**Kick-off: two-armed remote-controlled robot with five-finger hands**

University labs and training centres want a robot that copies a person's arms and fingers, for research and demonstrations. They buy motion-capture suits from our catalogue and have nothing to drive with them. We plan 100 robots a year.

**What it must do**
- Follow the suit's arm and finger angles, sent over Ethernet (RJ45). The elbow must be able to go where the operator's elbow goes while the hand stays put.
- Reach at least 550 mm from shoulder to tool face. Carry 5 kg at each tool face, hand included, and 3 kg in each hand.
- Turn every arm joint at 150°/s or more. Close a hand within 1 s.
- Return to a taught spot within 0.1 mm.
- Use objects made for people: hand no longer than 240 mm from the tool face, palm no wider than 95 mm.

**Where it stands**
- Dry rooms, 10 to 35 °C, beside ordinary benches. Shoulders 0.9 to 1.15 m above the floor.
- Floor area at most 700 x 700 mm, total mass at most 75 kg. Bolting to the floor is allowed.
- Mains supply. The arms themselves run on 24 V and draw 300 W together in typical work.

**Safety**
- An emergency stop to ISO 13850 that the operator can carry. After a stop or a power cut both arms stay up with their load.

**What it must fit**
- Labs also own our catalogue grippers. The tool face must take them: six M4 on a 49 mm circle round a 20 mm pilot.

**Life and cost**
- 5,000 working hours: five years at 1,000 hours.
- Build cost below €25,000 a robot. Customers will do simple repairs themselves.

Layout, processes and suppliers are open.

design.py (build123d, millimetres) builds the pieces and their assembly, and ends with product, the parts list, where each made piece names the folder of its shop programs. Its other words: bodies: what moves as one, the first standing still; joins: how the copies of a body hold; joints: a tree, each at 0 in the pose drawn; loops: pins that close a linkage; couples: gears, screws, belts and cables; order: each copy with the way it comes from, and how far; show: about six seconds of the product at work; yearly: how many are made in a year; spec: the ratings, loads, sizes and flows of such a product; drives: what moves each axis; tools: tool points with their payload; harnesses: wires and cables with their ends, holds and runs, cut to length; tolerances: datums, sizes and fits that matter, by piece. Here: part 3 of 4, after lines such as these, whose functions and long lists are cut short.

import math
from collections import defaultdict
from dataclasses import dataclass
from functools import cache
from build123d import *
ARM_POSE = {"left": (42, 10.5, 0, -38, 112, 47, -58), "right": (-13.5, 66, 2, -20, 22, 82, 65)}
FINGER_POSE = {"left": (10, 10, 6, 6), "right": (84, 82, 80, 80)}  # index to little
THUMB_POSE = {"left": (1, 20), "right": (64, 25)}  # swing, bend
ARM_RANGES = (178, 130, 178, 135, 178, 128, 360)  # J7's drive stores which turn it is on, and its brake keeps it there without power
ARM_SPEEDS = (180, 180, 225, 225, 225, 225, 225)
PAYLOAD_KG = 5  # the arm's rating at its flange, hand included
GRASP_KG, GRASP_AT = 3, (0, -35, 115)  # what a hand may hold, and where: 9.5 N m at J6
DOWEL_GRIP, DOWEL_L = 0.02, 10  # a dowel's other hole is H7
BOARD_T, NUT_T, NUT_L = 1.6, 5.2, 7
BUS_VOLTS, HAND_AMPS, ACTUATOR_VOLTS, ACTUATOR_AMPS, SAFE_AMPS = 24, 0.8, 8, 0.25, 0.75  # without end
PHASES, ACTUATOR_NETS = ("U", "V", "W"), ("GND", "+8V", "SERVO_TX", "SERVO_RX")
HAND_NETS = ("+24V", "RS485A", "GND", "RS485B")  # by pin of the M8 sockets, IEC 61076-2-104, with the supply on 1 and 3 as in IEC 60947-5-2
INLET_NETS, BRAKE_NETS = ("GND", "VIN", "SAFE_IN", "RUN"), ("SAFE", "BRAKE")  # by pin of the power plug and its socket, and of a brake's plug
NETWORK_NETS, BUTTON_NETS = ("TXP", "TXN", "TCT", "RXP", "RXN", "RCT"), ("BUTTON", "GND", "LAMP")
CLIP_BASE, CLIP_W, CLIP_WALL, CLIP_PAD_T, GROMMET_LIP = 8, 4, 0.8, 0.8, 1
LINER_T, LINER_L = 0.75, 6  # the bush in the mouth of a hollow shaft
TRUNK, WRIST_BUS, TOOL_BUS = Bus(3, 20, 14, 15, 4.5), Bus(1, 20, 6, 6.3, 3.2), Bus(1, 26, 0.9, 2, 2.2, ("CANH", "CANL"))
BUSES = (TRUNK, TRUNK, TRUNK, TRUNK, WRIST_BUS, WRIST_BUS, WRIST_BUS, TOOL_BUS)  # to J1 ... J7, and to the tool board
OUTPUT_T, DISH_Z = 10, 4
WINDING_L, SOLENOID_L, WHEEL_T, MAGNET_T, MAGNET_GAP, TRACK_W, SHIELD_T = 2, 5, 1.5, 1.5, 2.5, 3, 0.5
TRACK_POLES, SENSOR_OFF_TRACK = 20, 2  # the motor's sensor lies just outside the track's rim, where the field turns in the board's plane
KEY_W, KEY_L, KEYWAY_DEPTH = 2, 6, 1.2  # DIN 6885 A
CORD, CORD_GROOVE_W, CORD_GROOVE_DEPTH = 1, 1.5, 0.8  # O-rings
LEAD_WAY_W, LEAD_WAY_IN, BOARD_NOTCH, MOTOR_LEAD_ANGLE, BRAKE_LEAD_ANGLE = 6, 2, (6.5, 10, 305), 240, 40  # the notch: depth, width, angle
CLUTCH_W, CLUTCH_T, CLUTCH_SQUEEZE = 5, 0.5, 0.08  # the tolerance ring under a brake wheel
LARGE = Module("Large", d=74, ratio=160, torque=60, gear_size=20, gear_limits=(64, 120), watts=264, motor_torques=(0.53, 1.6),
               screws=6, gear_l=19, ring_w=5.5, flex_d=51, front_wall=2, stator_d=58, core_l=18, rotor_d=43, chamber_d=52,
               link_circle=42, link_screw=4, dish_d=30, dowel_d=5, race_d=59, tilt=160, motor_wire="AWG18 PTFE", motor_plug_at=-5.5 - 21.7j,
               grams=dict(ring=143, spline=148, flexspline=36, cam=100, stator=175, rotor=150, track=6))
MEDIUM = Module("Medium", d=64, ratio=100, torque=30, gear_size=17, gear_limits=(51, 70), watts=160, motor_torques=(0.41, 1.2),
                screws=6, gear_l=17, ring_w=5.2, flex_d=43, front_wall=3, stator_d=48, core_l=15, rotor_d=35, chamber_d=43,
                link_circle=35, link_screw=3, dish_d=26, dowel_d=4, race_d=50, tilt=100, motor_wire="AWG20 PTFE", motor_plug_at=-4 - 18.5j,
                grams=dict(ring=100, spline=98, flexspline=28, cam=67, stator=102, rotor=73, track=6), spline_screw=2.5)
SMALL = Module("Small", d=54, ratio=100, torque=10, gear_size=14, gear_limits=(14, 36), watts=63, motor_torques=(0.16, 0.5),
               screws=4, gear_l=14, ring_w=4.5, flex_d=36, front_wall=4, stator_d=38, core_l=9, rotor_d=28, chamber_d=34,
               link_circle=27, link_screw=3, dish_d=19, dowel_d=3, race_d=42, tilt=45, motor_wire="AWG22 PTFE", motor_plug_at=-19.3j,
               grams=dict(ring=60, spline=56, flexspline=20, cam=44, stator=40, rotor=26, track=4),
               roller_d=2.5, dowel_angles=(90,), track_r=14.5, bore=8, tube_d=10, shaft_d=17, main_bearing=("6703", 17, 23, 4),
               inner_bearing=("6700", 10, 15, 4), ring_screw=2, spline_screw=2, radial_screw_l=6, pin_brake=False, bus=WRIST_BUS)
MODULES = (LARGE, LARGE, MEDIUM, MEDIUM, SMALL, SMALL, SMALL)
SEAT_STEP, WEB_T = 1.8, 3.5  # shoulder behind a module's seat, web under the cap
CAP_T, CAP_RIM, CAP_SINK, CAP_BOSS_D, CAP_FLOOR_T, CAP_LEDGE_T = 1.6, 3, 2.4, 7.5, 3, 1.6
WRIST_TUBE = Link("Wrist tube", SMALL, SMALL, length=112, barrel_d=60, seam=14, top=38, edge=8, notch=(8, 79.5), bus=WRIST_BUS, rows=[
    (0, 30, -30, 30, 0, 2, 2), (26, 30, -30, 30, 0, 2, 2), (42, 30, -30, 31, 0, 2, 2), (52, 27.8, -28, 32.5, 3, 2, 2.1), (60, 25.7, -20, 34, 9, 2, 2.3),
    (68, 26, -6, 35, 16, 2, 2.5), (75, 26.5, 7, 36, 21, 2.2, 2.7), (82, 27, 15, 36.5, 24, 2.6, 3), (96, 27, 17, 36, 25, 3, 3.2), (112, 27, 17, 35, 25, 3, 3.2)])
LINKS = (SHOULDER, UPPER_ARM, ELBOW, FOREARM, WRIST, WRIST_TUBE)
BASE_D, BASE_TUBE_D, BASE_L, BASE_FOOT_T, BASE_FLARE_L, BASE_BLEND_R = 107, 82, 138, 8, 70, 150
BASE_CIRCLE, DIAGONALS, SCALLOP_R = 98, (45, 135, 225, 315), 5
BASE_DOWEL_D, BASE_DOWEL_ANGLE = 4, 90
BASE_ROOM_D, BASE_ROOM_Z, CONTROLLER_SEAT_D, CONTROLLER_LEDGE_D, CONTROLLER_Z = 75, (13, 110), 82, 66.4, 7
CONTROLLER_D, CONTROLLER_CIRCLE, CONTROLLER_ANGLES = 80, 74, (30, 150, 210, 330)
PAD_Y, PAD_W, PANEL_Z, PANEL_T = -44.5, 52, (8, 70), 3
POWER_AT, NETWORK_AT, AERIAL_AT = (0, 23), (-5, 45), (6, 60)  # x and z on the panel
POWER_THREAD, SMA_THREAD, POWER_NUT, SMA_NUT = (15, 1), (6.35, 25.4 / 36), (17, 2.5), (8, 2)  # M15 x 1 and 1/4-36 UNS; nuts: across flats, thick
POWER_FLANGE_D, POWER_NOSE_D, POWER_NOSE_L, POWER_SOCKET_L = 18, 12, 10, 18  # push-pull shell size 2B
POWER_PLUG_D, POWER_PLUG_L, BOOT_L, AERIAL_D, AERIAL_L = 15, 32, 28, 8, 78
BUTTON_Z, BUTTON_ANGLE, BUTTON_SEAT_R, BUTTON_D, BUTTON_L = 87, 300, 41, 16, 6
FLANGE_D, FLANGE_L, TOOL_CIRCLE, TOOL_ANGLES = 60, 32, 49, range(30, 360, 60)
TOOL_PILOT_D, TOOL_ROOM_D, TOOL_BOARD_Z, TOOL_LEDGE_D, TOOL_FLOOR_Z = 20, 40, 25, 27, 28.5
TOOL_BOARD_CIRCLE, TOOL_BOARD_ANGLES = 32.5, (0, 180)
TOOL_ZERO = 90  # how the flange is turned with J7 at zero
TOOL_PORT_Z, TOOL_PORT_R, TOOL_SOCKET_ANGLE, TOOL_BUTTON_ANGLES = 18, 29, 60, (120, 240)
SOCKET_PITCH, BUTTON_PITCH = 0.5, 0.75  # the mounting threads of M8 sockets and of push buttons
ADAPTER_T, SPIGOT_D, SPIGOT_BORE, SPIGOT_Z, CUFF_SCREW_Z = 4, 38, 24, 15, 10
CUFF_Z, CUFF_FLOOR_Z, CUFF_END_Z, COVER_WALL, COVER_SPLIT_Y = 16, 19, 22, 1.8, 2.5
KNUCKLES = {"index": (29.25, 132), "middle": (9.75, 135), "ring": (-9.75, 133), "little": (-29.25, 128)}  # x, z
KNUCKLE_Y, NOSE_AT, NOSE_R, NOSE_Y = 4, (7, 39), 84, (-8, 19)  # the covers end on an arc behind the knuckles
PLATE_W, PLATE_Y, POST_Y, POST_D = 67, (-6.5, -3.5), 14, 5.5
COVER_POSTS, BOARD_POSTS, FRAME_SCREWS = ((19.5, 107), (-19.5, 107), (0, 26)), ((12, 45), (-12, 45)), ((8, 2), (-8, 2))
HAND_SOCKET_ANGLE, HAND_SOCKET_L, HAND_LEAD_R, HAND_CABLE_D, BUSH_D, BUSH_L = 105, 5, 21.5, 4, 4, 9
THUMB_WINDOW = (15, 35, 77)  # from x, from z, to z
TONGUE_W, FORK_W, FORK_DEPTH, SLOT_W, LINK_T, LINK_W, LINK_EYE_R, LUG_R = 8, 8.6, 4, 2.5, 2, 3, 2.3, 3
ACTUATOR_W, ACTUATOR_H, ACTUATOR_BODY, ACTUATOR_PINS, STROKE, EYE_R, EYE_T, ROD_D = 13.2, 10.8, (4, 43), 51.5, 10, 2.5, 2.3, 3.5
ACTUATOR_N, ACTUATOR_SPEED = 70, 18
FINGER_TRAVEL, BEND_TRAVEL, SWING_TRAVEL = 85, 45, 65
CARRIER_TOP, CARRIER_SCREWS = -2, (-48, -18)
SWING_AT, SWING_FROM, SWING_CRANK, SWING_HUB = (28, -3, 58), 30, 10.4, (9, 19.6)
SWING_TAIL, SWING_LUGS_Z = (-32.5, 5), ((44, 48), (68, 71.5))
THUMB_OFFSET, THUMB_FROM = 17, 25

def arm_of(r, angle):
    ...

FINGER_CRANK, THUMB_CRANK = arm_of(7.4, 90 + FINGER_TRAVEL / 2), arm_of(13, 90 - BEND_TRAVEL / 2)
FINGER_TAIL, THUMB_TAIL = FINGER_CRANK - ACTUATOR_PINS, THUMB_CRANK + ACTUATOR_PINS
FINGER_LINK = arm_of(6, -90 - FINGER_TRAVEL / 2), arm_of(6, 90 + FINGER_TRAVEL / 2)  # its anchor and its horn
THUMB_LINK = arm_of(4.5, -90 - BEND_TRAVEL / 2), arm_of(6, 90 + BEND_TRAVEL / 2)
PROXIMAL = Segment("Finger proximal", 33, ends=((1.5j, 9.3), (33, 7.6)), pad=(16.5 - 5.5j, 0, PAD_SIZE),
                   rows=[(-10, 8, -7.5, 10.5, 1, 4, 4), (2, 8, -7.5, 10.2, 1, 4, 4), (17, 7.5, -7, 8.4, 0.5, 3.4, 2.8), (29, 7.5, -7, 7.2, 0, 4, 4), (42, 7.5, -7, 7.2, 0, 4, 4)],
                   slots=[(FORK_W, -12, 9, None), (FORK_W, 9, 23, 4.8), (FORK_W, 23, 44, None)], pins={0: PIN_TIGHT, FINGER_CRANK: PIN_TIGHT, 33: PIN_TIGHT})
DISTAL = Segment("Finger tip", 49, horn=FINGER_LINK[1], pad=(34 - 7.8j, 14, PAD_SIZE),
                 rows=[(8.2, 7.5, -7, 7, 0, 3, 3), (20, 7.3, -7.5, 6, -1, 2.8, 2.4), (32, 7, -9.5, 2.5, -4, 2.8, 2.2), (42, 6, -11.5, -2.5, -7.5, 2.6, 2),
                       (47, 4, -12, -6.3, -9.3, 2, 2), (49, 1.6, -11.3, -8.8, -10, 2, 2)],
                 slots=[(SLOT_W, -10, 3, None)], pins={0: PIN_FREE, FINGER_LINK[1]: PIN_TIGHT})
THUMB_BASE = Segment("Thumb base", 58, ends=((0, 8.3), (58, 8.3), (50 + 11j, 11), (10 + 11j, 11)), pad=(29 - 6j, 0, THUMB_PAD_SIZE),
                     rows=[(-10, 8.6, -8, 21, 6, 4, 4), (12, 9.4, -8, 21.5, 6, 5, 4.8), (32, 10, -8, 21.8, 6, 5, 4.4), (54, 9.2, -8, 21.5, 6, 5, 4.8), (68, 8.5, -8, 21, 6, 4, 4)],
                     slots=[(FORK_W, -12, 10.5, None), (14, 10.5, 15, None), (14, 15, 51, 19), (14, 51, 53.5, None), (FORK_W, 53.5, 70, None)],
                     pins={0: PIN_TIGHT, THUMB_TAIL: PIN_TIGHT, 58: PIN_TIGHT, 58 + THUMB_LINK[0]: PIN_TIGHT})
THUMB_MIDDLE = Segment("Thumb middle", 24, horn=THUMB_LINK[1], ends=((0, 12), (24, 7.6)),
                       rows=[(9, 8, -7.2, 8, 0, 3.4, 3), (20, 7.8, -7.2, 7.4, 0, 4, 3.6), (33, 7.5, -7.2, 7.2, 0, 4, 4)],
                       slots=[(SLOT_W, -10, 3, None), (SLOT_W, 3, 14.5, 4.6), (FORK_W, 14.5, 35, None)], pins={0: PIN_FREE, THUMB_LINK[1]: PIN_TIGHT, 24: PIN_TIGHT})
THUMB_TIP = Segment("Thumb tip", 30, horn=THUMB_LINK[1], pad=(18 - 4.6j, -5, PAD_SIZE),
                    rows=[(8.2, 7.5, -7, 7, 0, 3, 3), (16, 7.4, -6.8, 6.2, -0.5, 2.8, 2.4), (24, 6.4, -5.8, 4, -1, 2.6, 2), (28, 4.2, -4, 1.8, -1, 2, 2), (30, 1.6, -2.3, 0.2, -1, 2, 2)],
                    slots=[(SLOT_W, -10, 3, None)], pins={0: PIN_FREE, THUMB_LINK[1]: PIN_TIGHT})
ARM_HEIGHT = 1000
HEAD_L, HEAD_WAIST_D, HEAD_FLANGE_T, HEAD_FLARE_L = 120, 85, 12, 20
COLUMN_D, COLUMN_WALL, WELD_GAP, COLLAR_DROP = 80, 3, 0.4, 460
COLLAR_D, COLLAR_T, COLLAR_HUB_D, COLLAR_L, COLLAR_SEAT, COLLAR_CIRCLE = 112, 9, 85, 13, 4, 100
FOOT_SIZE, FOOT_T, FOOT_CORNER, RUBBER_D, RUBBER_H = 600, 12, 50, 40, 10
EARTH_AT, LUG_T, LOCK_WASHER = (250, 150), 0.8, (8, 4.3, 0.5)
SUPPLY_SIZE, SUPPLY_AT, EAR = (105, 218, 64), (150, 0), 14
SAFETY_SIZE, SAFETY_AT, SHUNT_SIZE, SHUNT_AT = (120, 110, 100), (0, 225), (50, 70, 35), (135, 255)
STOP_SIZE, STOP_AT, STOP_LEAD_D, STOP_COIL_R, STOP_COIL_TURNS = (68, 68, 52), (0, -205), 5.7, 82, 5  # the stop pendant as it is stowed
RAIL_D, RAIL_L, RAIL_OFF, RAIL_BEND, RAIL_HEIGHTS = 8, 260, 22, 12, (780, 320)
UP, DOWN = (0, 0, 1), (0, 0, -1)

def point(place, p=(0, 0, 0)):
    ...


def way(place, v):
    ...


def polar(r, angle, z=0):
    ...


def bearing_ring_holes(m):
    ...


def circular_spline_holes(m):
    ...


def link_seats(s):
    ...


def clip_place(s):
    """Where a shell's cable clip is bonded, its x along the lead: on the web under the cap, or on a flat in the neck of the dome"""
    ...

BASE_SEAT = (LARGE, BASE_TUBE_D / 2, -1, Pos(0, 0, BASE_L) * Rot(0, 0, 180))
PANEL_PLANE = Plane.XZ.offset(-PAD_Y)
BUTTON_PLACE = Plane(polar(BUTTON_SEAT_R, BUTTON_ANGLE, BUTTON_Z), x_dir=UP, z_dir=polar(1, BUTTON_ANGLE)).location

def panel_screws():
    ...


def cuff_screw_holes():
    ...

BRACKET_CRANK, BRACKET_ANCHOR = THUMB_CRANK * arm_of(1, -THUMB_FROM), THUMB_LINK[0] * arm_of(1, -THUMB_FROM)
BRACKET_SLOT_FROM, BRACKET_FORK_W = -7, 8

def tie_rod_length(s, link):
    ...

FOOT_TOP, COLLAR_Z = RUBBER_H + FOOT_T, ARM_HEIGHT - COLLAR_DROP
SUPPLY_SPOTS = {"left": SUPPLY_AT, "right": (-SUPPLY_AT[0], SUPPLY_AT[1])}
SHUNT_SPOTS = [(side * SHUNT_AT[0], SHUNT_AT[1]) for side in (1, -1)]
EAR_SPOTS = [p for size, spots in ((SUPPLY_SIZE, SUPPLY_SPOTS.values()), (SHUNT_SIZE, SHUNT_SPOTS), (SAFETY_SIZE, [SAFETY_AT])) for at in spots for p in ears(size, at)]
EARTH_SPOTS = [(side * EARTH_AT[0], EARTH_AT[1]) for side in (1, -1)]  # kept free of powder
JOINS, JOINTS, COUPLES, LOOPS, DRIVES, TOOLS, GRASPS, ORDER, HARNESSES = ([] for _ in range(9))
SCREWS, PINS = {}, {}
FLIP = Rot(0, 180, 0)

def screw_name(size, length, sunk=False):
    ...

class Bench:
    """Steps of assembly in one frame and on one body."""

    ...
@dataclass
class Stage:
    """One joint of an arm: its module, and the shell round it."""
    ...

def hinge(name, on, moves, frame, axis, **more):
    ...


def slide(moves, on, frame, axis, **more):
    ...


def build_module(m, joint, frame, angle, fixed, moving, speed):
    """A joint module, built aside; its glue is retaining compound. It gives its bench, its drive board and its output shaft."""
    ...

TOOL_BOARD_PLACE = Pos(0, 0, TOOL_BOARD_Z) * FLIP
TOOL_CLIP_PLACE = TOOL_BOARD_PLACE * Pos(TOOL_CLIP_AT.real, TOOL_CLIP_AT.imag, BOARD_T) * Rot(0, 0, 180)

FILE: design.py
def build_tool_end(side, frame, body):
    """The board goes in with its lead. Socket and buttons follow, their small plugs first through the tapped holes."""
    b, board = Bench(frame, body), Bench(frame, body)
    ends = {"flange": b.fit("Tool flange"), "tool board": board.fit("Tool board", TOOL_BOARD_PLACE)}
    ends["tool clip"] = board.fit(f"Cable clip {TOOL_BUS.d}", TOOL_CLIP_PLACE, DOWN, 20, glue=ends["tool board"])
    b.bring(f"{side} tool board", board, DOWN, 40)
    b.screws(2, 5, [polar(TOOL_BOARD_CIRCLE / 2, a, TOOL_BOARD_Z - BOARD_T) for a in TOOL_BOARD_ANGLES], DOWN)
    ends["tool socket"] = b.fit("Tool socket", tool_port(TOOL_SOCKET_ANGLE), polar(1, TOOL_SOCKET_ANGLE), 20)
    ends["tool buttons"] = [b.fit("Tool button", tool_port(a), polar(1, a), 20) for a in TOOL_BUTTON_ANGLES]
    return b, ends


def build_shell(s, frame, body):
    """A link's shell with its cable clip, or the base with its button. It gives its bench and that fitting."""
    b = Bench(frame, body)
    shell = b.fit(s.name if s else "Base")
    if not s:
        return b, b.fit("Power button", BUTTON_PLACE, way(BUTTON_PLACE, UP), 20)
    place = clip_place(s)
    return b, b.fit(f"Cable clip {s.bus.d}", place, way(place, UP) if s.has_cap else -place.position.normalized(), glue=shell)


def close_base(side, b):
    """The panel, and then the controller, which is plugged before it is screwed in. It gives what cables end on."""
    panel = Bench(b.frame * PANEL_PLANE.location, "stand")
    plate = panel.fit("Connector panel")
    ends = {"power": panel.fit("Power socket", Pos(*POWER_AT, PANEL_T)), "network": panel.fit("Network socket", Pos(*NETWORK_AT, PANEL_T), snap=plate),
            "aerial": panel.fit("Aerial socket", Pos(*AERIAL_AT, PANEL_T))}
    panel.fit("Power socket nut", Pos(*POWER_AT) * FLIP, DOWN, 20)
    panel.fit("Aerial socket nut", Pos(*AERIAL_AT) * FLIP, DOWN, 20)
    b.bring(f"{side} panel", panel, (0, -1, 0), 30)
    b.screws(3, 8, [(x, PAD_Y - PANEL_T, z) for x, z in panel_screws()], (0, -1, 0), sunk=True)
    ends["controller"] = b.fit("Controller board", Pos(0, 0, CONTROLLER_Z - BOARD_T), DOWN, 50)
    b.screws(2.5, 6, [polar(CONTROLLER_CIRCLE / 2, a, CONTROLLER_Z - BOARD_T) for a in CONTROLLER_ANGLES], DOWN)
    return ends


def fit_grommet(b, stage):
    """The lead from the next board is threaded through the shaft and plugged; the slit grommet closes round it."""
    m = stage.size
    stage.grommet = b.fit(f"Grommet {stage.lead.d}x{m.bore}", Pos(0, 0, m.z_board - BOARD_T / 2), DOWN, 12, snap=stage.board)


def add_roll(arm, stage, moving):
    b = arm.on(stage.output, moving)
    b.bring(f"{stage.joint} module", stage.module, DOWN, 30)
    b.close_seat(stage, 1)
    b = arm.on(stage.module.frame, stage.module.body)
    fit_grommet(b, stage)
    b.bring(f"{stage.joint} shell", stage.shell, DOWN, 85)
    b.close_seat(stage, -1)


def add_bend(arm, stage, moving, s):
    """The module gets its dome while it hangs on the lead; then it is dowelled and screwed to the link under the cap."""
    b, m, web = Bench(stage.module.frame, stage.module.body), stage.size, OUTPUT_T + WEB_T
    b.bring(f"{stage.joint} module", stage.module, UP, 30)
    for a in m.dowel_angles:
        b.on(stage.output, moving).dowel(m.dowel_d, polar(m.link_circle / 2, a, web - DOWEL_L), stage.shaft)
    fit_grommet(b, stage)
    b.bring(f"{stage.joint} shell", stage.shell, DOWN, 85)
    b.close_seat(stage, -1)
    arm = arm.on(stage.output, moving)
    arm.bring(f"{stage.joint} barrel", b, DOWN, 30)
    arm.screws(m.link_screw, 2 * m.link_screw + 2, [polar(m.link_circle / 2, a, web) for a in m.angles], UP)
    arm.fit(f"{s.name} cap", travel=30)
    arm.screws(2.5, 6, [polar(m.link_circle / 2, a, web + CAP_FLOOR_T) for a in s.cap_angles], UP)

def build_arm(side):
    """An arm is put together from the tool end inward, so that each bus lead is threaded and plugged in the open before the next shell covers it."""
    out = 1 if side == "left" else -1
    base_frame = frame = Plane((out * HEAD_L / 2, 0, ARM_HEIGHT), x_dir=(0, out, 0), z_dir=(out, 0, 0)).location
    bodies, stages = ["stand", *(f"{side} {s.name.lower()}" for s in LINKS), f"{side} hand"], []
    for k, (m, s, angle) in enumerate(zip(MODULES, (None, *LINKS), ARM_POSE[side])):
        if s:
            frame = output * (s.bend_place if s.has_cap else s.roll_place).inverse()
        joint, angle, seat = f"{side} J{k + 1}", -angle if k % 2 else angle, link_seats(s)[-1] if s else BASE_SEAT
        module, board, shaft = build_module(m, joint, frame * seat[-1], angle, bodies[k], bodies[k + 1], ARM_SPEEDS[k])
        hinge(joint, bodies[k], bodies[k + 1], module.frame, UP, range=[-ARM_RANGES[k] - angle, ARM_RANGES[k] - angle])
        output = module.frame * Rot(0, 0, angle + TOOL_ZERO * (s is WRIST_TUBE))
        stages.append(Stage(joint, m, seat[1], output, BUSES[k + 1], module, board, shaft, *build_shell(s, frame, bodies[k])))

    robot, (arm, ends) = Bench(base_frame, "stand", ORDER), build_tool_end(side, output, bodies[-1])
    for k in (6, 4, 2):
        add_roll(arm, stages[k], bodies[k + 1])
        add_bend(arm, stages[k - 1], bodies[k], LINKS[k - 1])
    add_roll(arm, stages[0], bodies[1])
    ends |= close_base(side, arm.on(base_frame, bodies[0]))
    robot.dowel(BASE_DOWEL_D, polar(BASE_CIRCLE / 2, BASE_DOWEL_ANGLE, -DOWEL_L / 2), "Column head-1")
    robot.bring(f"{side} arm", arm, UP, 30)
    robot.round_tube(screw_name(5, 16), BASE_CIRCLE, BASE_FOOT_T, 30)

    TOOLS.append({"on": ends["flange"], "at": point(output, (0, 0, FLANGE_L)), "payload_kg": PAYLOAD_KG})
    ends |= build_hand(side, output * Pos(0, 0, FLANGE_L))
    ends["tool plug"] = robot.on(output, bodies[-1]).fit("Tool plug", tool_port(TOOL_SOCKET_ANGLE), polar(1, TOOL_SOCKET_ANGLE), 20)
    panel = robot.on(base_frame * PANEL_PLANE.offset(PANEL_T).location)
    panel.fit("Aerial", Pos(*AERIAL_AT), travel=20)
    plug, ends["boot"] = panel.copy("Power plug", Pos(*POWER_AT)), panel.copy("Power plug boot", Pos(*POWER_AT))
    panel.put([plug, ends["boot"]], travel=20)
    JOINS.append([plug, ends["power"], "press"])  # it latches, and lets go when its sleeve is pulled
    wire_base(side, base_frame, ends, stages[0])
    wire_bus(side, stages, ends)
    wire_tool(side, output, ends)
    wire_stand(side, base_frame, ends)


def tool_port(angle, z=TOOL_PORT_Z):
    return Plane(polar(TOOL_PORT_R, angle, z), x_dir=UP, z_dir=polar(1, angle)).location


HAND_PORT = tool_port(HAND_SOCKET_ANGLE, CUFF_SCREW_Z)


def side_view(p, toward=None, bend=0):
    """The frame at a point of a finger, bent toward the palm or aimed at another point."""
    return Pos(0, p.imag, p.real) * Rot(bend if toward is None else -angle_of(toward - p), 0, 0)


def angle_of(p):
    return math.degrees(math.atan2(p.imag, p.real))


def build_joint_pair(b, name, parent, child, link, bend, below):
    """The next bone and its tie rod, on a bench in the frame of the bone before, which is bent by `bend`."""
    anchor, horn, rod_l = link[0] * arm_of(1, bend), link[1], tie_rod_length(parent, link)
    span = anchor - parent.length
    corner = math.degrees(math.acos((abs(span) ** 2 + abs(horn) ** 2 - rod_l**2) / (2 * abs(span) * abs(horn))))
    follows = (angle_of(horn) - angle_of(span) + corner + 180) % 360 - 180
    horn = parent.length + horn * arm_of(1, -follows)
    bone, rod = b.on(b.frame * side_view(parent.length, bend=follows), name), b.on(b.frame * side_view(anchor, horn), f"{name} rod")
    hinge(name, b.body, name, bone.frame, (1, 0, 0))
    hinge(rod.body, name, rod.body, b.frame * side_view(horn), (1, 0, 0))
    LOOPS.append({"between": [rod.body, below], "at": rod.frame.position, "axis": way(b.frame, (1, 0, 0))})
    return bone, bone.copy(child.name), rod.copy(f"{parent.name} tie rod", Plane((LINK_T / 2, 0, 0), x_dir=UP, z_dir=(-1, 0, 0)).location), follows


def build_actuator(b, joint, frame, reach, pushes, tail, crank, travel):
    """A linear actuator that is pinned at `frame` on the bench's body. Seen from the joint, that is at `tail`, and its rod turns `crank` through `travel`."""
    case, rod = b.on(frame, f"{joint} actuator"), b.on(frame * Pos(0, 0, reach), f"{joint} actuator rod")
    copies = [case.copy("Actuator case"), rod.copy("Actuator rod")]
    hinge(case.body, b.body, case.body, frame, (1, 0, 0))
    slide(rod.body, case.body, frame * Pos(0, 0, ACTUATOR_BODY[1] - 5), UP, range=[ACTUATOR_PINS - reach - 0.1, ACTUATOR_PINS + STROKE - reach + 0.1])
    LOOPS.append({"between": [rod.body, pushes], "at": rod.frame.position, "axis": way(frame, (1, 0, 0))})
    torques = [ACTUATOR_N * abs((eye * tail.conjugate()).imag) / abs(eye - tail) / 1000 for eye in (crank * arm_of(1, travel * k / 10) for k in range(11))]
    DRIVES.append({"joint": joint, "by": copies, "rated": round(min(torques), 2), "peak": round(max(torques), 2), "speed": round(abs(travel) * ACTUATOR_SPEED / STROKE)})
    return copies


def build_finger(name, frame, palm_body, bend):
    b = Bench(frame, palm_body)
    first = b.on(frame * Rot(bend, 0, 0), name)
    hinge(name, palm_body, name, frame, (1, 0, 0), range=[-bend, FINGER_TRAVEL - bend])
    second, tip, rod, _ = build_joint_pair(first, f"{name} tip", PROXIMAL, DISTAL, FINGER_LINK, bend, palm_body)
    b.put([tip])
    second.pad(DISTAL, tip)
    second.put([rod], DOWN, 20)
    second.pin(TONGUE_W, side_view(FINGER_LINK[1]).position, tip)
    carrier = b.fit("Finger carrier", side=DOWN, travel=20)
    b.pin(TONGUE_W, side_view(FINGER_LINK[0]).position, carrier)
    proximal = first.fit(PROXIMAL.name, side=(0, 1, 0), travel=30)
    for at in (0, PROXIMAL.length):
        first.pin(14, (0, 0, at), proximal)
    first.pad(PROXIMAL, proximal)
    crank = FINGER_CRANK * arm_of(1, -bend)
    actuator_frame = frame * side_view(FINGER_TAIL, crank)
    actuator = build_actuator(b, name, actuator_frame, abs(crank - FINGER_TAIL), name, FINGER_TAIL, FINGER_CRANK, -FINGER_TRAVEL)
    b.put(actuator, (0, 1, 0), 20)
    b.pin(TONGUE_W, side_view(FINGER_TAIL).position, carrier)
    first.pin(14, side_view(FINGER_CRANK).position, proximal)
    return b, (actuator[0], actuator_frame)


def build_thumb(side, hand, frame, palm_body):
    (swing, bend), name = THUMB_POSE[side], f"{side} thumb"
    outward = polar(1, -SWING_FROM - swing)
    outward = Vector(hand * outward.X, outward.Y, 0)
    axis = Vector(hand * SWING_AT[0], *SWING_AT[1:])
    b = Bench(frame * Plane(axis + outward * THUMB_OFFSET, x_dir=Vector(DOWN).cross(outward), z_dir=outward).location, f"{name} bracket")
    first = b.on(b.frame * Rot(THUMB_FROM + bend, 0, 0), name)
    hinge(f"{name} swing", palm_body, b.body, frame * Pos(axis), (0, 0, -hand), range=[-swing, SWING_TRAVEL - swing])
    hinge(name, b.body, name, b.frame, (1, 0, 0), range=[-bend, BEND_TRAVEL - bend],
          after={f"{side} {finger} finger": -shut for finger, shut in zip(KNUCKLES, FINGER_POSE[side])})
    second, middle, long_rod, follows = build_joint_pair(first, f"{name} middle", THUMB_BASE, THUMB_MIDDLE, THUMB_LINK, bend, b.body)
    third, tip, short_rod, _ = build_joint_pair(second, f"{name} tip", THUMB_MIDDLE, THUMB_TIP, THUMB_LINK, follows, name)
    b.put([tip])
    third.pad(THUMB_TIP, tip)
    third.put([short_rod], DOWN, 20)
    third.pin(TONGUE_W, side_view(THUMB_LINK[1]).position, tip)
    second.put([middle], (0, 1, 0), 30)
    second.pin(14, (0, 0, THUMB_MIDDLE.length), middle)
    second.put([long_rod], DOWN, 20)
    second.pin(TONGUE_W, side_view(THUMB_LINK[1]).position, middle)
    bracket = b.fit("Thumb bracket", side=DOWN, travel=30)
    b.pin(TONGUE_W, side_view(BRACKET_ANCHOR).position, bracket)
    crank = THUMB_CRANK * arm_of(1, bend)
    bend_frame = first.frame * side_view(THUMB_TAIL, crank)
    bender = build_actuator(first, name, bend_frame, abs(crank - THUMB_TAIL), b.body, THUMB_TAIL, THUMB_CRANK, BEND_TRAVEL)
    first.put(bender, (0, 1, 0), 20)
    b.pin(TONGUE_W, side_view(BRACKET_CRANK).position, bracket)
    base = first.fit(THUMB_BASE.name, side=(0, 1, 0), travel=40)
    for at in THUMB_BASE.pins:
        first.pin(18, side_view(at).position, base)
    first.pad(THUMB_BASE, base)

    tail, eye = Vector(hand * SWING_TAIL[0], SWING_TAIL[1], axis.Z), axis - outward * SWING_CRANK
    swing_frame = frame * Plane(tail, x_dir=UP, z_dir=eye - tail).location
    swinger = build_actuator(b.on(body=palm_body), f"{name} swing", swing_frame, (eye - tail).length, b.body,
                             complex(*SWING_TAIL) - complex(*SWING_AT[:2]), -arm_of(SWING_CRANK, -SWING_FROM), -SWING_TRAVEL)
    b.put(swinger, DOWN, 20)
    b.pin(BRACKET_FORK_W, (0, 0, -THUMB_OFFSET - SWING_CRANK), bracket, (0, 1, 0))
    return b, axis, tail, [(bender[0], bend_frame), (swinger[0], swing_frame)]


def build_hand(side, frame):
    hand, body, title = 1 if side == "right" else -1, f"{side} hand", side.title()
    b, robot, actuators = Bench(frame, body), Bench(frame, body, ORDER), []
    palm_frame = b.fit(f"{title} palm frame")
    thumb, axis, tail, thumb_actuators = build_thumb(side, hand, frame, body)
    b.bring(f"{side} thumb", thumb, (hand, 0, 0), 90)
    b.pin(28, axis - (0, 0, 0.2), palm_frame, DOWN, d=3)
    b.pin(8, tail, palm_frame, DOWN)
    for (finger, (x, z)), bend in zip(KNUCKLES.items(), FINGER_POSE[side]):
        bench, actuator = build_finger(f"{side} {finger} finger", frame * Pos(hand * x, KNUCKLE_Y, z), body, bend)
        b.bring(f"{side} {finger} finger", bench, UP, 70)
        b.screws(2.5, 8, [(hand * x, PLATE_Y[0], z + u) for u in CARRIER_SCREWS], (0, -1, 0), sunk=True)
        actuators.append(actuator)
    board = b.fit("Hand board", Plane((0, POST_Y, 0), x_dir=(1, 0, 0), z_dir=(0, 1, 0)).location, (0, 1, 0), 20)
    b.screws(2, 5, [(x, POST_Y + BOARD_T, z) for x, z in BOARD_POSTS], (0, 1, 0))
    b.steer(f"{title} palm cover", Location(), (0, -9.5, 0), (-hand * 100, 0, 0))
    for x, z in COVER_POSTS:
        b.steer(screw_name(2, 5), Plane((hand * x, PLATE_Y[0] - BOARD_T, z), z_dir=(0, -1, 0)).location, (0, -10 if z > THUMB_WINDOW[2] else -30, 0), (-hand * 100, 0, 0))
    cuff = Bench(frame, body)
    cuff.fit("Lead bush", Pos(polar(HAND_LEAD_R, HAND_SOCKET_ANGLE, CUFF_END_Z)), travel=12, glue=cuff.fit("Wrist cuff"))
    b.bring(f"{side} cuff", cuff, DOWN, 20)
    b.screws(3, 8, [(x, y, CUFF_FLOOR_Z) for x, y in FRAME_SCREWS], DOWN)
    inlet = b.fit("Hand socket", HAND_PORT, way(HAND_PORT, UP), 20)
    b.fit(f"{title} back cover", side=(0, 1, 0), travel=40)
    b.screws(2, 5, [(x, POST_Y + BOARD_T, z) for x, z in COVER_POSTS], (0, 1, 0), recess=25)
    robot.fit("Hand adapter", travel=20)
    robot.screws(4, 10, [polar(TOOL_CIRCLE / 2, a, ADAPTER_T) for a in TOOL_ANGLES], UP, sunk=True)
    robot.bring(body, b, UP, 30)
    robot.sunk_screws(3, 16, cuff_screw_holes())
    wire_hand(side, hand, frame, board, actuators + thumb_actuators)
    GRASPS.append({"on": palm_frame, "at": point(frame, GRASP_AT), "way": DOWN, "newtons": 10 * GRASP_KG})
    return {"hand board": board, "hand socket": inlet, "hand plug": robot.fit("Tool plug", HAND_PORT, way(HAND_PORT, UP), 20)}


def build_stand():
    """Two weldments, bolted to each other at the collar and to the foot."""
    b, lower, upper = Bench(Location(), "stand", ORDER), Bench(Location(), "stand"), Bench(Location(), "stand")
    foot, corner = b.fit("Foot plate", Pos(0, 0, RUBBER_H)), FOOT_SIZE / 2 - RUBBER_D
    for x in (-corner, corner):
        for y in (-corner, corner):
            b.fit("Rubber foot", Pos(x, y, RUBBER_H), DOWN, 20, glue=foot)
    low_tube, high_tube = lower.fit("Lower column", Pos(0, 0, FOOT_TOP + COLLAR_SEAT)), upper.fit("Upper column", Pos(0, 0, COLLAR_Z + COLLAR_SEAT))
    lower.fit("Collar", Pos(0, 0, FOOT_TOP), DOWN, weld=low_tube)  # all welds: MIG fillets
    lower.fit("Collar", Pos(0, 0, COLLAR_Z) * FLIP, weld=low_tube)
    upper.fit("Collar", Pos(0, 0, COLLAR_Z), DOWN, weld=high_tube)
    upper.fit("Column head", Plane((0, 0, ARM_HEIGHT), x_dir=(0, 1, 0), z_dir=(1, 0, 0)).location, weld=high_tube)  # this bead is ground to a smooth blend
    for bench, tube, z in zip((upper, lower), (high_tube, low_tube), RAIL_HEIGHTS):
        bench.fit("Cable rail", Pos(0, COLUMN_D / 2, z), (0, 1, 0), weld=tube)
    b.bring("lower column", lower, UP, 30)
    b.round_tube(screw_name(6, 20), COLLAR_CIRCLE, FOOT_TOP + COLLAR_T, 30)
    b.bring("upper column", upper, UP, 30)
    b.round_tube(screw_name(6, 25), COLLAR_CIRCLE, COLLAR_Z + COLLAR_T, 30)
    b.round_tube("Lock nut M6", COLLAR_CIRCLE, COLLAR_Z - COLLAR_T, -15)
    for at in SUPPLY_SPOTS.values():
        b.fit("Power supply", Pos(*at, FOOT_TOP))
    b.fit("Safety unit", Pos(*SAFETY_AT, FOOT_TOP), travel=120)
    for at in SHUNT_SPOTS:
        b.fit("Shunt regulator", Pos(*at, FOOT_TOP))
    b.screws(4, 10, [(*p, FOOT_TOP + 3) for p in EAR_SPOTS], UP)
    for piece, z in (("Earth lock washer", FOOT_TOP + LUG_T), ("Earth screw", FOOT_TOP + LUG_T + LOCK_WASHER[2])):
        b.put([b.copy(piece, Pos(*p, z)) for p in EARTH_SPOTS], UP, 12)
    pendant = b.copy("Stop box", Pos(*STOP_AT, FOOT_TOP))
    b.put([pendant, b.copy("Stop button", Pos(*STOP_AT, FOOT_TOP + STOP_SIZE[2]))])
    JOINS.append([pendant, foot, "rests"])


# Rails, for each arm: 24 V 25 A from its own supply, through the safety unit's two contactors, a 16 A breaker and a blocking diode, the controller's fuse and soft-starting switch.
# The controller shares the power out: 14 A without end and 25 A for seconds, of which 6 A go past the elbow. A shunt regulator behind the contactors burns what the motors feed back.
# Slow fuses: 15 A before 3 x AWG20 (to J4), 6.3 A before AWG20 (to J7), 2 A before AWG26 (tool board), 1 A before AWG28 (hand), 0.5 A before each actuator's AWG30.
# SAFE, 24 V behind 1 A, comes from a contact of the safety unit on a core of its own. It alone feeds the brake coils and the bridges' 12 V gate supplies: no motor can keep it up.
# Each board makes its own 3.3 V, and the hand board 8 V 3 A. The power button makes the controller switch the bus on and off.
# J1 to J7: motor on the bridge (J3), brake on its switch (J4) and both encoders on the underside of the joint's own drive board.
# Fingers and thumb: each actuator has its driver and sensor inside, and hangs on J2 to J7 of the hand board. Teach buttons: J3 and J4 of the tool board.
# Stop button: a pendant on a 3 m lead, held outside the arms' sweep while they work. Its two contacts go to the safety relay, which finds shorts between them and waits for a reset.
# The relay drops both contactors, SAFE and RUN: the bridges lose power and gate drive, and the brakes shut. Without RUN the controller's switch opens too, and it shuts every brake's switch.

FREE_LENGTHS = {  # from end to hold and from hold to hold
    "Large motor": (32,), "Medium motor": (32,), "Small motor": (18,), "Large brake": (22,), "Medium brake": (19,), "Small brake": (19,),
    "tool socket": (30,), "button 1": (28,), "button 2": (26,), "socket": (32,), "hand cable": (120,), "thumb bend": (80,), "thumb swing": (29,),
    "index finger": (22,), "middle finger": (23,), "ring finger": (21,), "little finger": (18,),
    "inlet": (85,), "stop lines": (105,), "bus to J1": (120,), "Ethernet": (90,), "aerial": (110,), "power button": (120,),
    "bus through J1": (44, 140, 60), "bus through J2": (44, 99, 125), "bus through J3": (44, 130, 55), "bus through J4": (44, 89, 100),
    "bus through J5": (42, 112, 50), "bus through J6": (42, 80, 88), "bus through J7": (45, 92, 26),
    "left power": (174, 360, 132, 358, 125, 195, 143, 285), "right power": (525, 115, 108, 275, 113, 300),
    "left network": (258, 332, 143, 515), "right network": (220, 396, 113, 530),
    "mains": (230,), "supply": (110,), "shunt": (90,), "stop": (205, 2800), "earth": (85,),
}
COLOURS = {"+24V": "red", "VIN": "red", "+8V": "red", "GND": "black", "U": "yellow", "V": "green", "W": "blue", "CANH": "yellow", "CANL": "green", "RS485B": "blue",
           "SERVO_RX": "blue", "TXN": "orange", "RXN": "green", "TCT": "red", "RCT": "brown", "LAMP": "blue", "SAFE": "orange", "SAFE_IN": "orange"}


def end(copy, by, frame, at, out, row=None, **more):
    return {"on": copy, "by": by, "at": point(frame, at), "out": way(frame, out), **({"row": way(frame, row)} if row else {}), **more}


def socket(board, ref, **more):
    return {"board": board, "ref": ref, **more}


def hold(frame, at, along, **by):
    return {"at": point(frame, at), "along": way(frame, along), **by}


def led(frame, *points):
    return [point(frame, p) for p in points]


def wires(nets, size, amps, first=1):
    return [[net, f"a.{first + k}", f"b.{k + 1}", f"{size} {COLOURS.get(net.split('>')[0], 'white')}", amps] for k, net in enumerate(nets)]


def cable(kind, d, nets=(), amps=0.1):
    cores = [[net, str(pin), str(pin), COLOURS.get(net, "white"), amps] for pin, net in enumerate(nets, 1)]
    return [{"kind": kind, "d": d, "from": "a", "to": "b", **({"cores": cores} if cores else {"amps": amps})}]


def harness(owner, kind, start, stations, finish, laid=None, **more):
    """One run from end to end, through holds and the points where the fitter leads it."""
    lengths, holds = iter(FREE_LENGTHS[kind]), {}
    run = ["a", next(lengths)]
    for station in stations:
        if isinstance(station, dict):
            holds[f"h{len(holds) + 1}"] = station
            run += [f"h{len(holds)}", next(lengths)]
        else:
            run.append(station)
    HARNESSES.append({"name": f"{owner}: {kind}", "ends": {"a": start, "b": finish}, "holds": holds,
                      "runs": [{"via": [*run, "b"], **(laid or {})}], **more})


def wire_module(m, joint, frame, stator, brake, board):
    """The stator's lead lies in a notch of the rear housing. Both leads run outside the turning parts, and are plugged after the board is screwed down."""
    winding = end(stator, "lead", frame, polar(m.lead_r, MOTOR_LEAD_ANGLE, m.z_core_end - WINDING_L), DOWN, polar(1, MOTOR_LEAD_ANGLE + 90), pitch=1.8)
    if m.pin_brake:
        motor_way = [polar(m.lead_r + 1.5, MOTOR_LEAD_ANGLE, m.z_chamber), polar(m.board_r - 1.5, MOTOR_LEAD_ANGLE - 5, m.z_wheel),
                     polar(m.board_r - 1.5, MOTOR_LEAD_ANGLE - 10, m.z_board)]
        coil_at, coil_out = polar(m.pin_r, BRAKE_LEAD_ANGLE, m.z_chamber - 1.5) + polar(3.75, -20), polar(1, -20)
    else:
        motor_way = [polar(m.board_r - 2, MOTOR_LEAD_ANGLE + 13, m.z_chamber + 0.5)]
        coil_at, coil_out = polar(m.chamber_r - 0.4, BRAKE_LEAD_ANGLE, m.z_chamber - 1.5), polar(1, -20)
    harness(joint, f"{m.name} motor", winding, led(frame, *motor_way), socket(board, "J3", after=board), {"dressed": m.pin_brake}, after=stator,
            wires=wires(PHASES, m.motor_wire, round(0.8 * m.watts / BUS_VOLTS, 1)))
    harness(joint, f"{m.name} brake", end(brake, "lead", frame, coil_at, coil_out, UP, pitch=1), led(frame, polar(m.board_r - 2, BRAKE_LEAD_ANGLE / 3, m.z_chamber - 1.5)),
            socket(board, "J4"), after=board, wires=wires(BRAKE_NETS, "AWG28 PTFE", 0.13))


def bus_wires(k):
    """From the plug on the board before joint k to the pads of the next board: loose, fine-stranded PTFE wires, which slide on each other as they twist."""
    bus, plug = BUSES[k], BUSES[max(k - 1, 0)]
    pins, rows = list(plug.pins), []
    for pad, net in enumerate(bus.pads, 1):
        source = "FUSED" if net == "+24V" and bus is not plug else net
        gauge, amps = (26, SAFE_AMPS if net == "SAFE" else 0.05) if net in bus.signals else (bus.gauge, round(bus.amps / bus.cores, 1))
        pin = pins.index(source)
        pins[pin] = None
        rows.append([net if source == net else f"{source}>{net}", f"a.{pin + 1}", f"b.{pad}", f"AWG{gauge} PTFE flex {COLOURS[net]}", amps])
    return rows


def wire_bus(side, stages, ends):
    """Each board comes with its lead soldered on. That goes back through the hollow shaft before it, gets its housing, and is plugged into that joint's board."""
    for k, (stage, s, onward) in enumerate(zip(stages, (*LINKS, None), (*stages[1:], None))):
        m, frame, x = stage.size, stage.module.frame, -stage.size.bus.plug_at.real
        clipped = lambda place, clip, **more: hold(place, (0, 0, CLIP_WALL + stage.lead.d / 2), (1, 0, 0), by=clip, **more)
        stations = [*led(frame * Pos(0, 0, m.z_board - BOARD_T), (x / 2, 15.5 - x / 2, -5), (0, 15, -8), (0, 6, -8.5)),
                    hold(frame, (0, 0, m.z_board - BOARD_T / 2), UP, by=stage.grommet), *led(frame, (0, 0, m.z_gear), (0, 0, DISH_Z))]
        if s:
            slack = [(-4, 24, -34), (-13, 17, -22), (-8, 7, -17), (4, 5, -15)] if s.has_cap else [(8, 22, -8), (12, 9, -10)]
            stations += [clipped(onward.shell.frame * clip_place(s), onward.fitting, after=f"@{stage.joint} barrel" if s.has_cap else f"@{onward.joint} shell"),
                         *led(onward.module.frame * Pos(0, 0, onward.size.z_board), *slack)]
            pads = socket(onward.board, "J1", out=way(onward.module.frame, DOWN), after=onward.board)
        else:
            stations += [*led(stage.output, (-4, -1, 12), (-8, -8, 18)), clipped(stage.output * TOOL_CLIP_PLACE, ends["tool clip"], after=ends["tool clip"]),
                         *led(stage.output, (9, -12, 17), (11, -8, 14.5))]
            pads = socket(ends["tool board"], "J1", out=way(frame, DOWN), after=ends["tool board"])
        harness(f"{side} arm", f"bus through J{k + 1}", socket(stage.board, "J2", fitted_in_place=True), stations, pads, after=stage.grommet, wires=bus_wires(k + 1))


def wire_base(side, frame, ends, first):
    owner, board, outside, inward = f"{side} base", ends["controller"], PAD_Y - PANEL_T, (0, 1, 0)
    behind = lambda name, by, at, depth, rise=0, **more: end(ends[name], by, frame, (at[0], outside + depth, at[1] + rise), inward, (1, 0, 0), **more)
    harness(owner, "inlet", behind("power", "solder", POWER_AT, POWER_SOCKET_L, 1, pitch=5), led(frame, (0, -16, 36), (1, -2, 50)), socket(board, "J1"), after=ends["power"],
            wires=wires(INLET_NETS[:2], "AWG14 silicone", TRUNK.amps))
    harness(owner, "stop lines", behind("power", "solder", POWER_AT, POWER_SOCKET_L, -4, pitch=3), led(frame, (9, -17, 22), (15, -8, 42), (24, 6, 34)), socket(board, "J6"),
            after=ends["power"], wires=wires(INLET_NETS[2:], "AWG26 PTFE", SAFE_AMPS, first=3))
    harness(owner, "bus to J1", socket(board, "J2"), led(frame, (-18, 14, 40), (-6, 25, 50), (10, 18, 54), (-2, 4, 59)), socket(first.board, "J1", out=way(frame, DOWN)),
            after=first.board, wires=bus_wires(0))
    harness(owner, "Ethernet", behind("network", "lead", NETWORK_AT, 18), led(frame, (-10, -8, 52), (-20, 2, 48), (-23, -9, 32)), socket(board, "J3"), {"cover": "twisted"}, after=ends["network"],
            wires=wires(NETWORK_NETS, "AWG28 PTFE", 0.05))
    harness(owner, "aerial", behind("aerial", "lead", AERIAL_AT, 8), led(frame, (12, -20, 57), (24, 0, 42), (23, -12, 28), (21, -22, 16)), socket(board, "J5", exit=way(frame, (0, -1, 0))),
            after=ends["aerial"], cables=cable("coax 1.13", 1.13))
    button = end(first.fitting, "lead", frame * BUTTON_PLACE, (-3, 0, -BUTTON_L), Vector(-1, 0, -1).normalized(), (0, 1, 0))
    harness(owner, "power button", button, led(frame, polar(34.3, BUTTON_ANGLE, 72), polar(31, BUTTON_ANGLE + 60, 50), polar(22, BUTTON_ANGLE + 10, 34)),
            socket(board, "J4"), after=first.fitting, wires=wires(BUTTON_NETS, "AWG28 PTFE", 0.01))


def wire_tool(side, frame, ends):
    owner, board, wall = f"{side} tool end", ends["tool board"], (0, 0, TOOL_ROOM_D / 2 - TOOL_PORT_R)
    ports = [("tool socket", ends["tool socket"], TOOL_SOCKET_ANGLE, ("TOOL_24V", *HAND_NETS[1:]), [(3, 9, 15), (5, 4, 12)])]
    ports += [(f"button {k + 1}", ends["tool buttons"][k], TOOL_BUTTON_ANGLES[k], (f"BUTTON{k + 1}", "GND"), slack)
              for k, slack in enumerate(([(-9, 8, 15), (-5, 7, 12)], [(-8, -13, 14), (-13, -10, 11.5)]))]
    for k, (kind, copy, angle, nets, slack) in enumerate(ports):
        harness(owner, kind, end(copy, "lead", frame * tool_port(angle), wall, DOWN, (0, 1, 0)), led(frame, *slack),
                socket(board, f"J{k + 2}", keyed="each goes to the socket beside its port"), after=copy, wires=wires(nets, "AWG28 PTFE", 0.01 if k else HAND_AMPS))
    hand = frame * Pos(0, 0, FLANGE_L)
    harness(f"{side} hand", "socket", end(ends["hand socket"], "lead", hand * HAND_PORT, (0, 0, -HAND_SOCKET_L), DOWN, (0, 1, 0)),
            led(hand, *(polar(HAND_LEAD_R, HAND_SOCKET_ANGLE, z) for z in (SPIGOT_Z, CUFF_END_Z)), (-9, 22, 30)), socket(ends["hand board"], "J1"), after=ends["hand socket"],
            wires=wires(HAND_NETS, "AWG28 PTFE", HAND_AMPS))
    plugs = [end(ends[f"{name} socket"], "M8 4", place, (14, 0, 18), (1, 0, 0), drawn=ends[f"{name} plug"])
             for name, place in (("tool", frame * tool_port(TOOL_SOCKET_ANGLE)), ("hand", hand * HAND_PORT))]
    harness(owner, "hand cable", plugs[0], led(hand, (24, 41, 42), (6, 43, 62), (-12, 45, 42)), plugs[1], after=ends["tool plug"],
            cables=cable("4x0.14 black flexible cable", HAND_CABLE_D, HAND_NETS, HAND_AMPS))


def wire_hand(side, hand, frame, board, actuators):
    def lead(k, kind, at, out, row, stations, ref):
        case, place = actuators[k]
        harness(f"{side} hand", kind, end(case, "lead", place, at, out, row), stations, socket(board, f"J{ref}", keyed="by its address: all six sockets lie on one line, and any will do"), after=board,
                wires=wires([f"{net}>FEED{ref}" if net == "+8V" else net for net in ACTUATOR_NETS], "AWG30 silicone", ACTUATOR_AMPS))

    for k, (finger, (x, _)) in enumerate(KNUCKLES.items()):
        lead(k, f"{finger} finger", (-math.copysign(4.2, hand * x), 4, ACTUATOR_BODY[0]), DOWN, (1, 0, 0), [], 2 + (k if hand > 0 else 3 - k))
    lead(4, "thumb bend", (0, -4.4, ACTUATOR_BODY[1]), Vector(0, -0.4, 1).normalized(), (1, 0, 0),
         [*led(actuators[4][1], (0, -6.5, ACTUATOR_PINS + 4), (0, -2, ACTUATOR_PINS + 18)), *led(frame, (hand * 27, -2, 39), (hand * 31, 10, 44))], 6 + (hand < 0))
    lead(5, "thumb swing", (-ACTUATOR_W / 2, 0, 12), (-1, 0, 0), UP, led(frame, (-hand * 25, 6, 44), (-hand * 31, 12, 46)), 6 + (hand > 0))


def safety_terminal(face, aside, height):
    """A row of terminals on a side of the safety unit."""
    row = Vector(abs(face[1]), abs(face[0]))
    at = Vector(*(middle + out * size / 2 for middle, out, size in zip(SAFETY_AT, face, SAFETY_SIZE)), FOOT_TOP + height) + row * aside
    return end("Safety unit-1", "ferrule", Location(), at, face, row, pitch=7)

def wire_stand(side, frame, ends):
    """Power and network hang from the base in loops, and go down the rails behind the column."""
    k, outside, here = list(SUPPLY_SPOTS).index(side), PAD_Y - PANEL_T, Location()
    (x, _), out, supply, rail_y = SUPPLY_SPOTS[side], 1 - 2 * k, f"Power supply-{k + 1}", COLUMN_D / 2 + RAIL_OFF
    tie = lambda x, y, z: hold(here, (x, rail_y + y, z), DOWN, tie=f"Cable rail-{1 + (z < COLLAR_Z)}")
    taped = lambda angle, z, along: hold(here, polar(COLUMN_D / 2 + 4.4, angle, z), Vector(along).normalized(), by="tape", on="Upper column-1")
    across = lambda z, sense: taped(110, z, polar(sense, 20))
    terminal = lambda by, aside, **more: end(supply, by, here, (x + out * aside, SUPPLY_SIZE[1] / 2, FOOT_TOP + 30), (0, 1, 0), (1, 0, 0), **more)
    away = lambda x, d: {"by": "open", "at": (x, FOOT_SIZE / 2 + 60, d / 2 + 1), "out": (0, -1, 0)}
    power, network = {
        "left": ([(78, 2, 830), (54, 4, 765), taped(5, 725, (0.07, 0, -1)), (57, -14, 620), (56, 22, 565), (40, 58, 620), taped(45, 710, (-0.1, 0, 1)), (26, 48, 775), across(803, -1),
                  (-110, 25, 798), (-162, 15, 742), (-105, 25, 685), across(695, 1), (26, 48, 665), taped(62, 607, DOWN), (20, 66, 540), tie(8.2, 0, 420), tie(8.2, 0, 280), (16, 76, 200)],
                 [(88, 22, 865), (52, 44, 800), tie(0, 6.7, 715), (-2, 70, 640), (-4, 64, 540), (-8, 54, 450), tie(0, -6.7, 390), tie(0, -6.7, 250), (34, 56, 170), (56, 110, 40)]),
        "right": ([(-100, 0, 830), (-128, -8, 745), (-124, 22, 682), (-116, 58, 735), (-116, 40, 800), (-84, 28, 855), across(868, 1), (14, 56, 848), tie(8.2, 0, 780), tie(8.2, 0, 675),
                   (0, 68, 540), tie(-8.2, 0, 405), tie(-8.2, 0, 295), (-16, 76, 200)],
                  [(-92, 20, 888), (-48, 48, 842), tie(-6.7, 0, 765), (-12, 60, 690), (-14, 66, 540), tie(0, 6.7, 375), tie(0, 6.7, 265), (-4, 71, 190), (-56, 110, 40)]),
    }[side]
    plug = end(ends["power"], "push-pull 4", frame, (POWER_AT[0], outside - 2 - POWER_PLUG_L - BOOT_L, POWER_AT[1]), (0, -1, 0), drawn=ends["boot"], amps=25, mm2=2.5)
    lead = cable("2x2.5+2x0.5 black flexible cable", 8, INLET_NETS, TRUNK.amps)
    for core in lead[0]["cores"][2:]:
        core[3:] = f"{core[3]} 0.5 mm2", SAFE_AMPS
    harness("stand", f"{side} power", plug, [*power, (out * 22, 84, 110)], safety_terminal((0, -1, 0), out * 22, 35), cables=lead)
    jack = end(ends["network"], "RJ45", frame, (NETWORK_AT[0], outside - 1, NETWORK_AT[1]), (0, -1, 0), (1, 0, 0))
    harness("stand", f"{side} network", jack, [*network, (out * 81, 190, FOOT_TOP + 4), (out * 81, FOOT_SIZE / 2, FOOT_TOP + 5)], away(out * 81, 5), cables=cable("Cat6 black patch cable", 5))
    harness(side, "supply", terminal("ferrule", -30, pitch=10), [], safety_terminal((out, 0, 0), -35, 35), wires=wires(("GND", "+24V"), "AWG10 silicone", TRUNK.amps))
    shunt = end(f"Shunt regulator-{k + 1}", "lead", here, (*SHUNT_SPOTS[k], FOOT_TOP + SHUNT_SIZE[2]), UP, (0, 1, 0), pitch=5)
    harness(side, "shunt", shunt, [], safety_terminal((out, 0, 0), SHUNT_AT[1] - SAFETY_AT[1], 75), wires=wires(INLET_NETS[:2], "AWG14 silicone", 4))
    harness(side, "mains", terminal("C13", 30), [(x + out * 30, FOOT_SIZE / 2, FOOT_TOP + 6)], away(x + out * 30, 7), cables=cable("black mains cord 3x1.0", 7, amps=3))
    lug = end(f"Earth screw-{k + 1}", "ring M4", here, (*EARTH_SPOTS[k], FOOT_TOP), (0, -1, 0), UP)
    harness(side, "earth", end(supply, "screw", here, (x + out * SUPPLY_SIZE[0] / 2, SUPPLY_SIZE[1] / 2 - 20, FOOT_TOP + 15), (out, 0, 0)), [], lug,
            wires=[["PE", "a.1", "b.1", "1.5 mm2 green-yellow"]])


def wire_stop():
    """The pendant's lead is fixed to the foot beside the column; the rest of it lies in a coil round the box until the pendant is taken up."""
    here, low, side = Location(), FOOT_TOP + STOP_LEAD_D / 2 + 0.3, COLLAR_D / 2 + 14
    coil = [Vector(*STOP_AT, low) + polar(STOP_COIL_R, -a, (STOP_LEAD_D + 0.3) * a / 360) for a in range(0, 360 * STOP_COIL_TURNS, 20)]
    box = end("Stop box-1", "lead", here, (STOP_AT[0] + STOP_SIZE[0] / 2, STOP_AT[1] - 18, FOOT_TOP + 35), (1, 0, 0), (0, 1, 0))
    harness("stand", "stop", safety_terminal((0, -1, 0), 42, 75), [(62, 80, 70), hold(here, (side, -20, low), (0, -1, 0), by="tape", on="Foot plate-1"), *coil], box,
            cables=cable("4x0.5 black flexible cable", STOP_LEAD_D, ("S11", "S12", "S21", "S22")))


build_stand()
build_arm("left")
build_arm("right")
wire_stop()


# ======== Parts list ========

WHITE, SILVER, MACHINED = "#f1efec paint", "#bdb9b3 paint", "aluminium 6061-T6"


def made(name, material, finish, **more):
    return {name: {"folder": name.lower().replace(" ", "_"), "material": material, "finish": finish, **more}}


def bought(name, what, material, finish, grams, *threads):
    return {name: {"bought": what, "material": material, "finish": finish, "grams": grams, "threads": list(threads)}}


def thread(male, d, pitch, z0, z1):
    return {"male": male, "d": d, "pitch": pitch, "from": [0, 0, z0], "to": [0, 0, z1]}


def tapped_in(holes):
    return [{"male": False, "d": h.tap, "pitch": h.pitch, "from": h.at, "to": h.at + h.along * h.tap_depth} for h in holes]


def module_pieces(m):
    name, grams, steel = m.name, m.grams, "alloy steel 42CrMo4"
    reducer = (f"hat-type strain wave reducer size {m.gear_size}, high-torque series, {m.d} mm, {m.ratio}:1, {m.gear_limits[0]} N m mean and {m.gear_limits[1]} N m peak, "
               f"with crossed-roller bearing: {m.roller_d} mm rollers on {m.race_d} mm, {m.tilt} N m of tilt")
    motor = f"frameless torque motor {m.stator_d} mm, stack {m.core_l} mm, 24 V {m.watts} W, {m.motor_torques[0]} N m rated, {m.motor_torques[1]} N m peak"
    pieces = (made(f"{name} motor housing", MACHINED, "aluminium") | made(f"{name} rear housing", MACHINED, "aluminium")
              | made(f"{name} motor shaft", "aluminium 7075-T6", "aluminium") | made(f"{name} output shaft", "aluminium 7075-T6", "aluminium")
              | made(f"{name} shield", "steel DC01", "zinc steel") | made(f"{name} drive board", "FR4", "green plastic")
              | bought(f"{name} bearing ring", reducer, "bearing steel 100Cr6", "blackened steel", grams["ring"], *tapped_in(bearing_ring_holes(m)))
              | bought(f"{name} circular spline", reducer, "bearing steel 100Cr6", "steel", grams["spline"], *tapped_in(circular_spline_holes(m)))
              | bought(f"{name} flexspline", reducer, steel, "steel", grams["flexspline"]) | bought(f"{name} wave generator", reducer, steel, "steel", grams["cam"])
              | bought(f"{name} stator", motor, "electrical steel M270-35A", "copper", grams["stator"]) | bought(f"{name} rotor", motor, "steel C45", "blackened steel", grams["rotor"])
              | {f"{name} O-ring": {"bought": f"ORING {m.flex_d}x{CORD}"}}
              | made(f"Rotor spacer {m.shaft_d}", MACHINED, "aluminium")
              | bought(f"Shaft seal {m.shaft_d}", f"rotary shaft seal {m.shaft_d} x {m.shaft_d + 4}, PTFE ring on an NBR O-ring", "rubber NBR", "black rubber", 0.4)
              | bought(f"Shaft liner {m.bore}", f"flanged POM bush {m.bore - 2 * LINER_T} x {m.bore} x {LINER_L}", "POM", "white plastic", 0.2)
              | bought(f"Motor encoder ring {m.shaft_d}", f"magnet ring {2 * m.track_r + TRACK_W:g} mm, {TRACK_POLES} poles, on a steel carrier", "steel", "blackened steel", grams["track"])
              | bought(f"Output encoder ring {m.tube_d}", f"bonded NdFeB ring {m.tube_d + 6} mm, 2 poles on its face, sine-magnetised", "steel", "blackened steel", 1))
    for (number, bore, outside, width), kind in ((m.main_bearing, "2RS C3"), (m.inner_bearing, "2RS")):
        for part, share in (("outer", 0.11), ("inner", 0.07)):
            pieces |= bought(f"Bearing {number} {part} ring", f"sealed ball bearing {number}-{kind}, {bore} x {outside} x {width}", "bearing steel 100Cr6", "steel", round(share * outside, 1))
    if m.pin_brake:
        pieces |= (made(f"{name} brake wheel", "stainless steel 303", "steel") | made("Brake hub", "stainless steel 303", "steel")
                   | bought(f"{name} tolerance ring", f"tolerance ring {2 * m.hub_r:g} x {CLUTCH_W}, slips at {m.brake_torque} N m", "stainless spring steel 301", "steel", 0.5))
    return pieces


def parts_list():
    brake, actuator = f"spring-applied brake 24 V 3 W, {SMALL.brake_torque} N m", f"linear servo actuator 8 V, {STROKE} mm, {ACTUATOR_N} N, {ACTUATOR_SPEED} mm/s, with position sensor and driver"
    plug, stop = "push-pull power plug 2B, 2 poles of 25 A and 2 of 3 A, with boot", "hand-held emergency stop pendant, twist release, 2 NC"
    safety = "enclosed safety unit 24 V: two-channel safety relay with reset button, two monitored two-pole 32 A contactors in series; for each arm a 16 A breaker, a blocking diode and two safety contacts fused 2 A"
    solenoid = "brake solenoid 24 V 1.5 W with sprung locking plunger"
    lists = [
        *map(module_pieces, (LARGE, MEDIUM, SMALL)),
        *(made(name, "aluminium A356", WHITE) for name in ("Base", *(s.name for s in LINKS))),
        *(made(f"{s.name} cap", "resin", "#3a3a3c plastic") for s in LINKS if s.has_cap),
        *(made(f"Band {s.barrel_d}", "silicone", "black rubber") for s in LINKS),
        *(made(name, "FR4", "green plastic") for name in ("Controller board", "Tool board", "Hand board")),
        *(made(name, MACHINED, "aluminium") for name in ("Tool flange", "Wrist cuff", "Finger carrier", "Thumb bracket")),
        *(made(f"{side} palm frame", "aluminium 7075-T6", "aluminium") for side in ("Left", "Right")),
        made("Connector panel", MACHINED, WHITE), made("Hand adapter", MACHINED, "black anodised aluminium"),
        *(made(f"{side} {cover} cover", "resin", SILVER) for side in ("Left", "Right") for cover in ("palm", "back")),
        *(made(s.name, "aluminium A356", "aluminium") for s in (PROXIMAL, DISTAL, THUMB_BASE, THUMB_MIDDLE, THUMB_TIP)),
        *(made(f"{s.name} tie rod", "stainless steel 304", "steel") for s in (PROXIMAL, THUMB_BASE, THUMB_MIDDLE)),
        *(made(name, "silicone", "grey rubber") for name in ("Finger pad", "Thumb pad")),
        *(made(name, "mild steel S235", WHITE) for name in ("Foot plate", "Lower column", "Upper column", "Collar", "Column head", "Cable rail")),
        bought("Rotor key", f"parallel key DIN 6885 A {KEY_W} x {KEY_W} x {KEY_L}", "steel C45", "steel", 0.2),
        bought("Brake solenoid", solenoid, "steel", "zinc steel", 2.7), bought("Brake plunger", solenoid, "steel", "steel", 0.3),
        bought("Spring brake", brake, "steel", "blackened steel", 32), bought("Brake disc", brake, "steel", "steel", 7),
        bought("Actuator case", actuator, "aluminium", "black plastic", 18), bought("Actuator rod", actuator, "stainless steel 304", "steel", 3),
        bought("Power socket", "push-pull power socket 2B, 2 poles of 25 A and 2 of 3 A", "brass", "chrome", 18, thread(True, *POWER_THREAD, 0, -POWER_SOCKET_L)),
        bought("Power socket nut", "panel nut M15 x 1", "brass", "chrome", 1.6, thread(False, *POWER_THREAD, 0, POWER_NUT[1])),
        bought("Power plug", plug, "brass", "steel", 34), bought("Power plug boot", plug, "TPE", "black rubber", 3),
        bought("Network socket", "RJ45 panel jack, snap-in, with magnetics", "PBT-GF30", "black plastic", 6),
        bought("Aerial socket", "SMA bulkhead jack", "brass", "brass", 3, thread(True, *SMA_THREAD, 0, -8), thread(True, *SMA_THREAD, 2, 7)),
        bought("Aerial socket nut", "panel nut 1/4-36", "brass", "brass", 0.4, thread(False, *SMA_THREAD, 0, SMA_NUT[1])),
        bought("Aerial", "rod antenna 2.4 GHz, SMA", "ABS", "black plastic", 8, thread(False, *SMA_THREAD, 2, 8)),
        bought("Power button", "lit push button 12 mm, low profile", "stainless steel 304", "steel", 7, thread(True, 12, BUTTON_PITCH, 0, -BUTTON_L)),
        bought("Tool button", "push button 8 mm", "stainless steel 304", "steel", 3, thread(True, 8, BUTTON_PITCH, 0, -9)),
        bought("Tool socket", "M8 panel socket, 4 poles", "brass", "steel", 4, thread(True, 8, SOCKET_PITCH, 0, -9), thread(True, 8, 1, 3, 9)),
        bought("Hand socket", "M8 panel socket, 4 poles, short", "brass", "steel", 3, thread(True, 8, SOCKET_PITCH, 0, -HAND_SOCKET_L), thread(True, 8, 1, 3, 9)),
        bought("Tool plug", "M8 angled plug, 4 poles", "brass", "steel", 9, thread(False, 8, 1, 3, 10)),
        *(bought(f"Cable clip {bus.d}", f"bond-on cable clip for {bus.d} mm", "PA66", "white plastic", 0.1) for bus in BUSES),
        *(bought(f"Grommet {bus.d}x{m.bore}", f"slit rubber grommet {bus.d} x {m.bore}", "rubber NBR", "black rubber", 0.3) for m, bus in zip(MODULES, BUSES[1:])),
        bought("Lead bush", f"nylon bush {BUSH_D} mm, with collar", "PA66", "white plastic", 0.1),
        bought("Earth lock washer", "serrated lock washer DIN 6798 A 4.3", "spring steel", "zinc steel", 0.2),
        bought("Power supply", "enclosed power supply 24 V 25 A 600 W, fused", "aluminium", "aluminium", 1500),
        bought("Safety unit", safety, "PC", "grey plastic", 1100),
        bought("Shunt regulator", "shunt regulator 27 V with its own resistor and heat sink, 300 W peak", "aluminium", "black anodised aluminium", 200),
        bought("Stop box", stop, "PC", "yellow plastic", 130), bought("Stop button", stop, "PC", "red plastic", 40),
        {"Rubber foot": {"bought": f"FOOT {RUBBER_D}x{RUBBER_H}"}, "Lock nut M6": {"bought": "ISO7040 M6"}, "Earth screw": {"bought": "ISO4762 M4x10"}},
        {name: {"bought": f"{'ISO10642' if sunk else 'ISO4762'} M{size:g}x{length:g}"} for name, (size, length, sunk) in SCREWS.items()},
        {name: {"bought": f"ISO2338 {d}x{length}"} for name, (d, length) in PINS.items()},
    ]
    return {name: piece for pieces in lists for name, piece in pieces.items()}
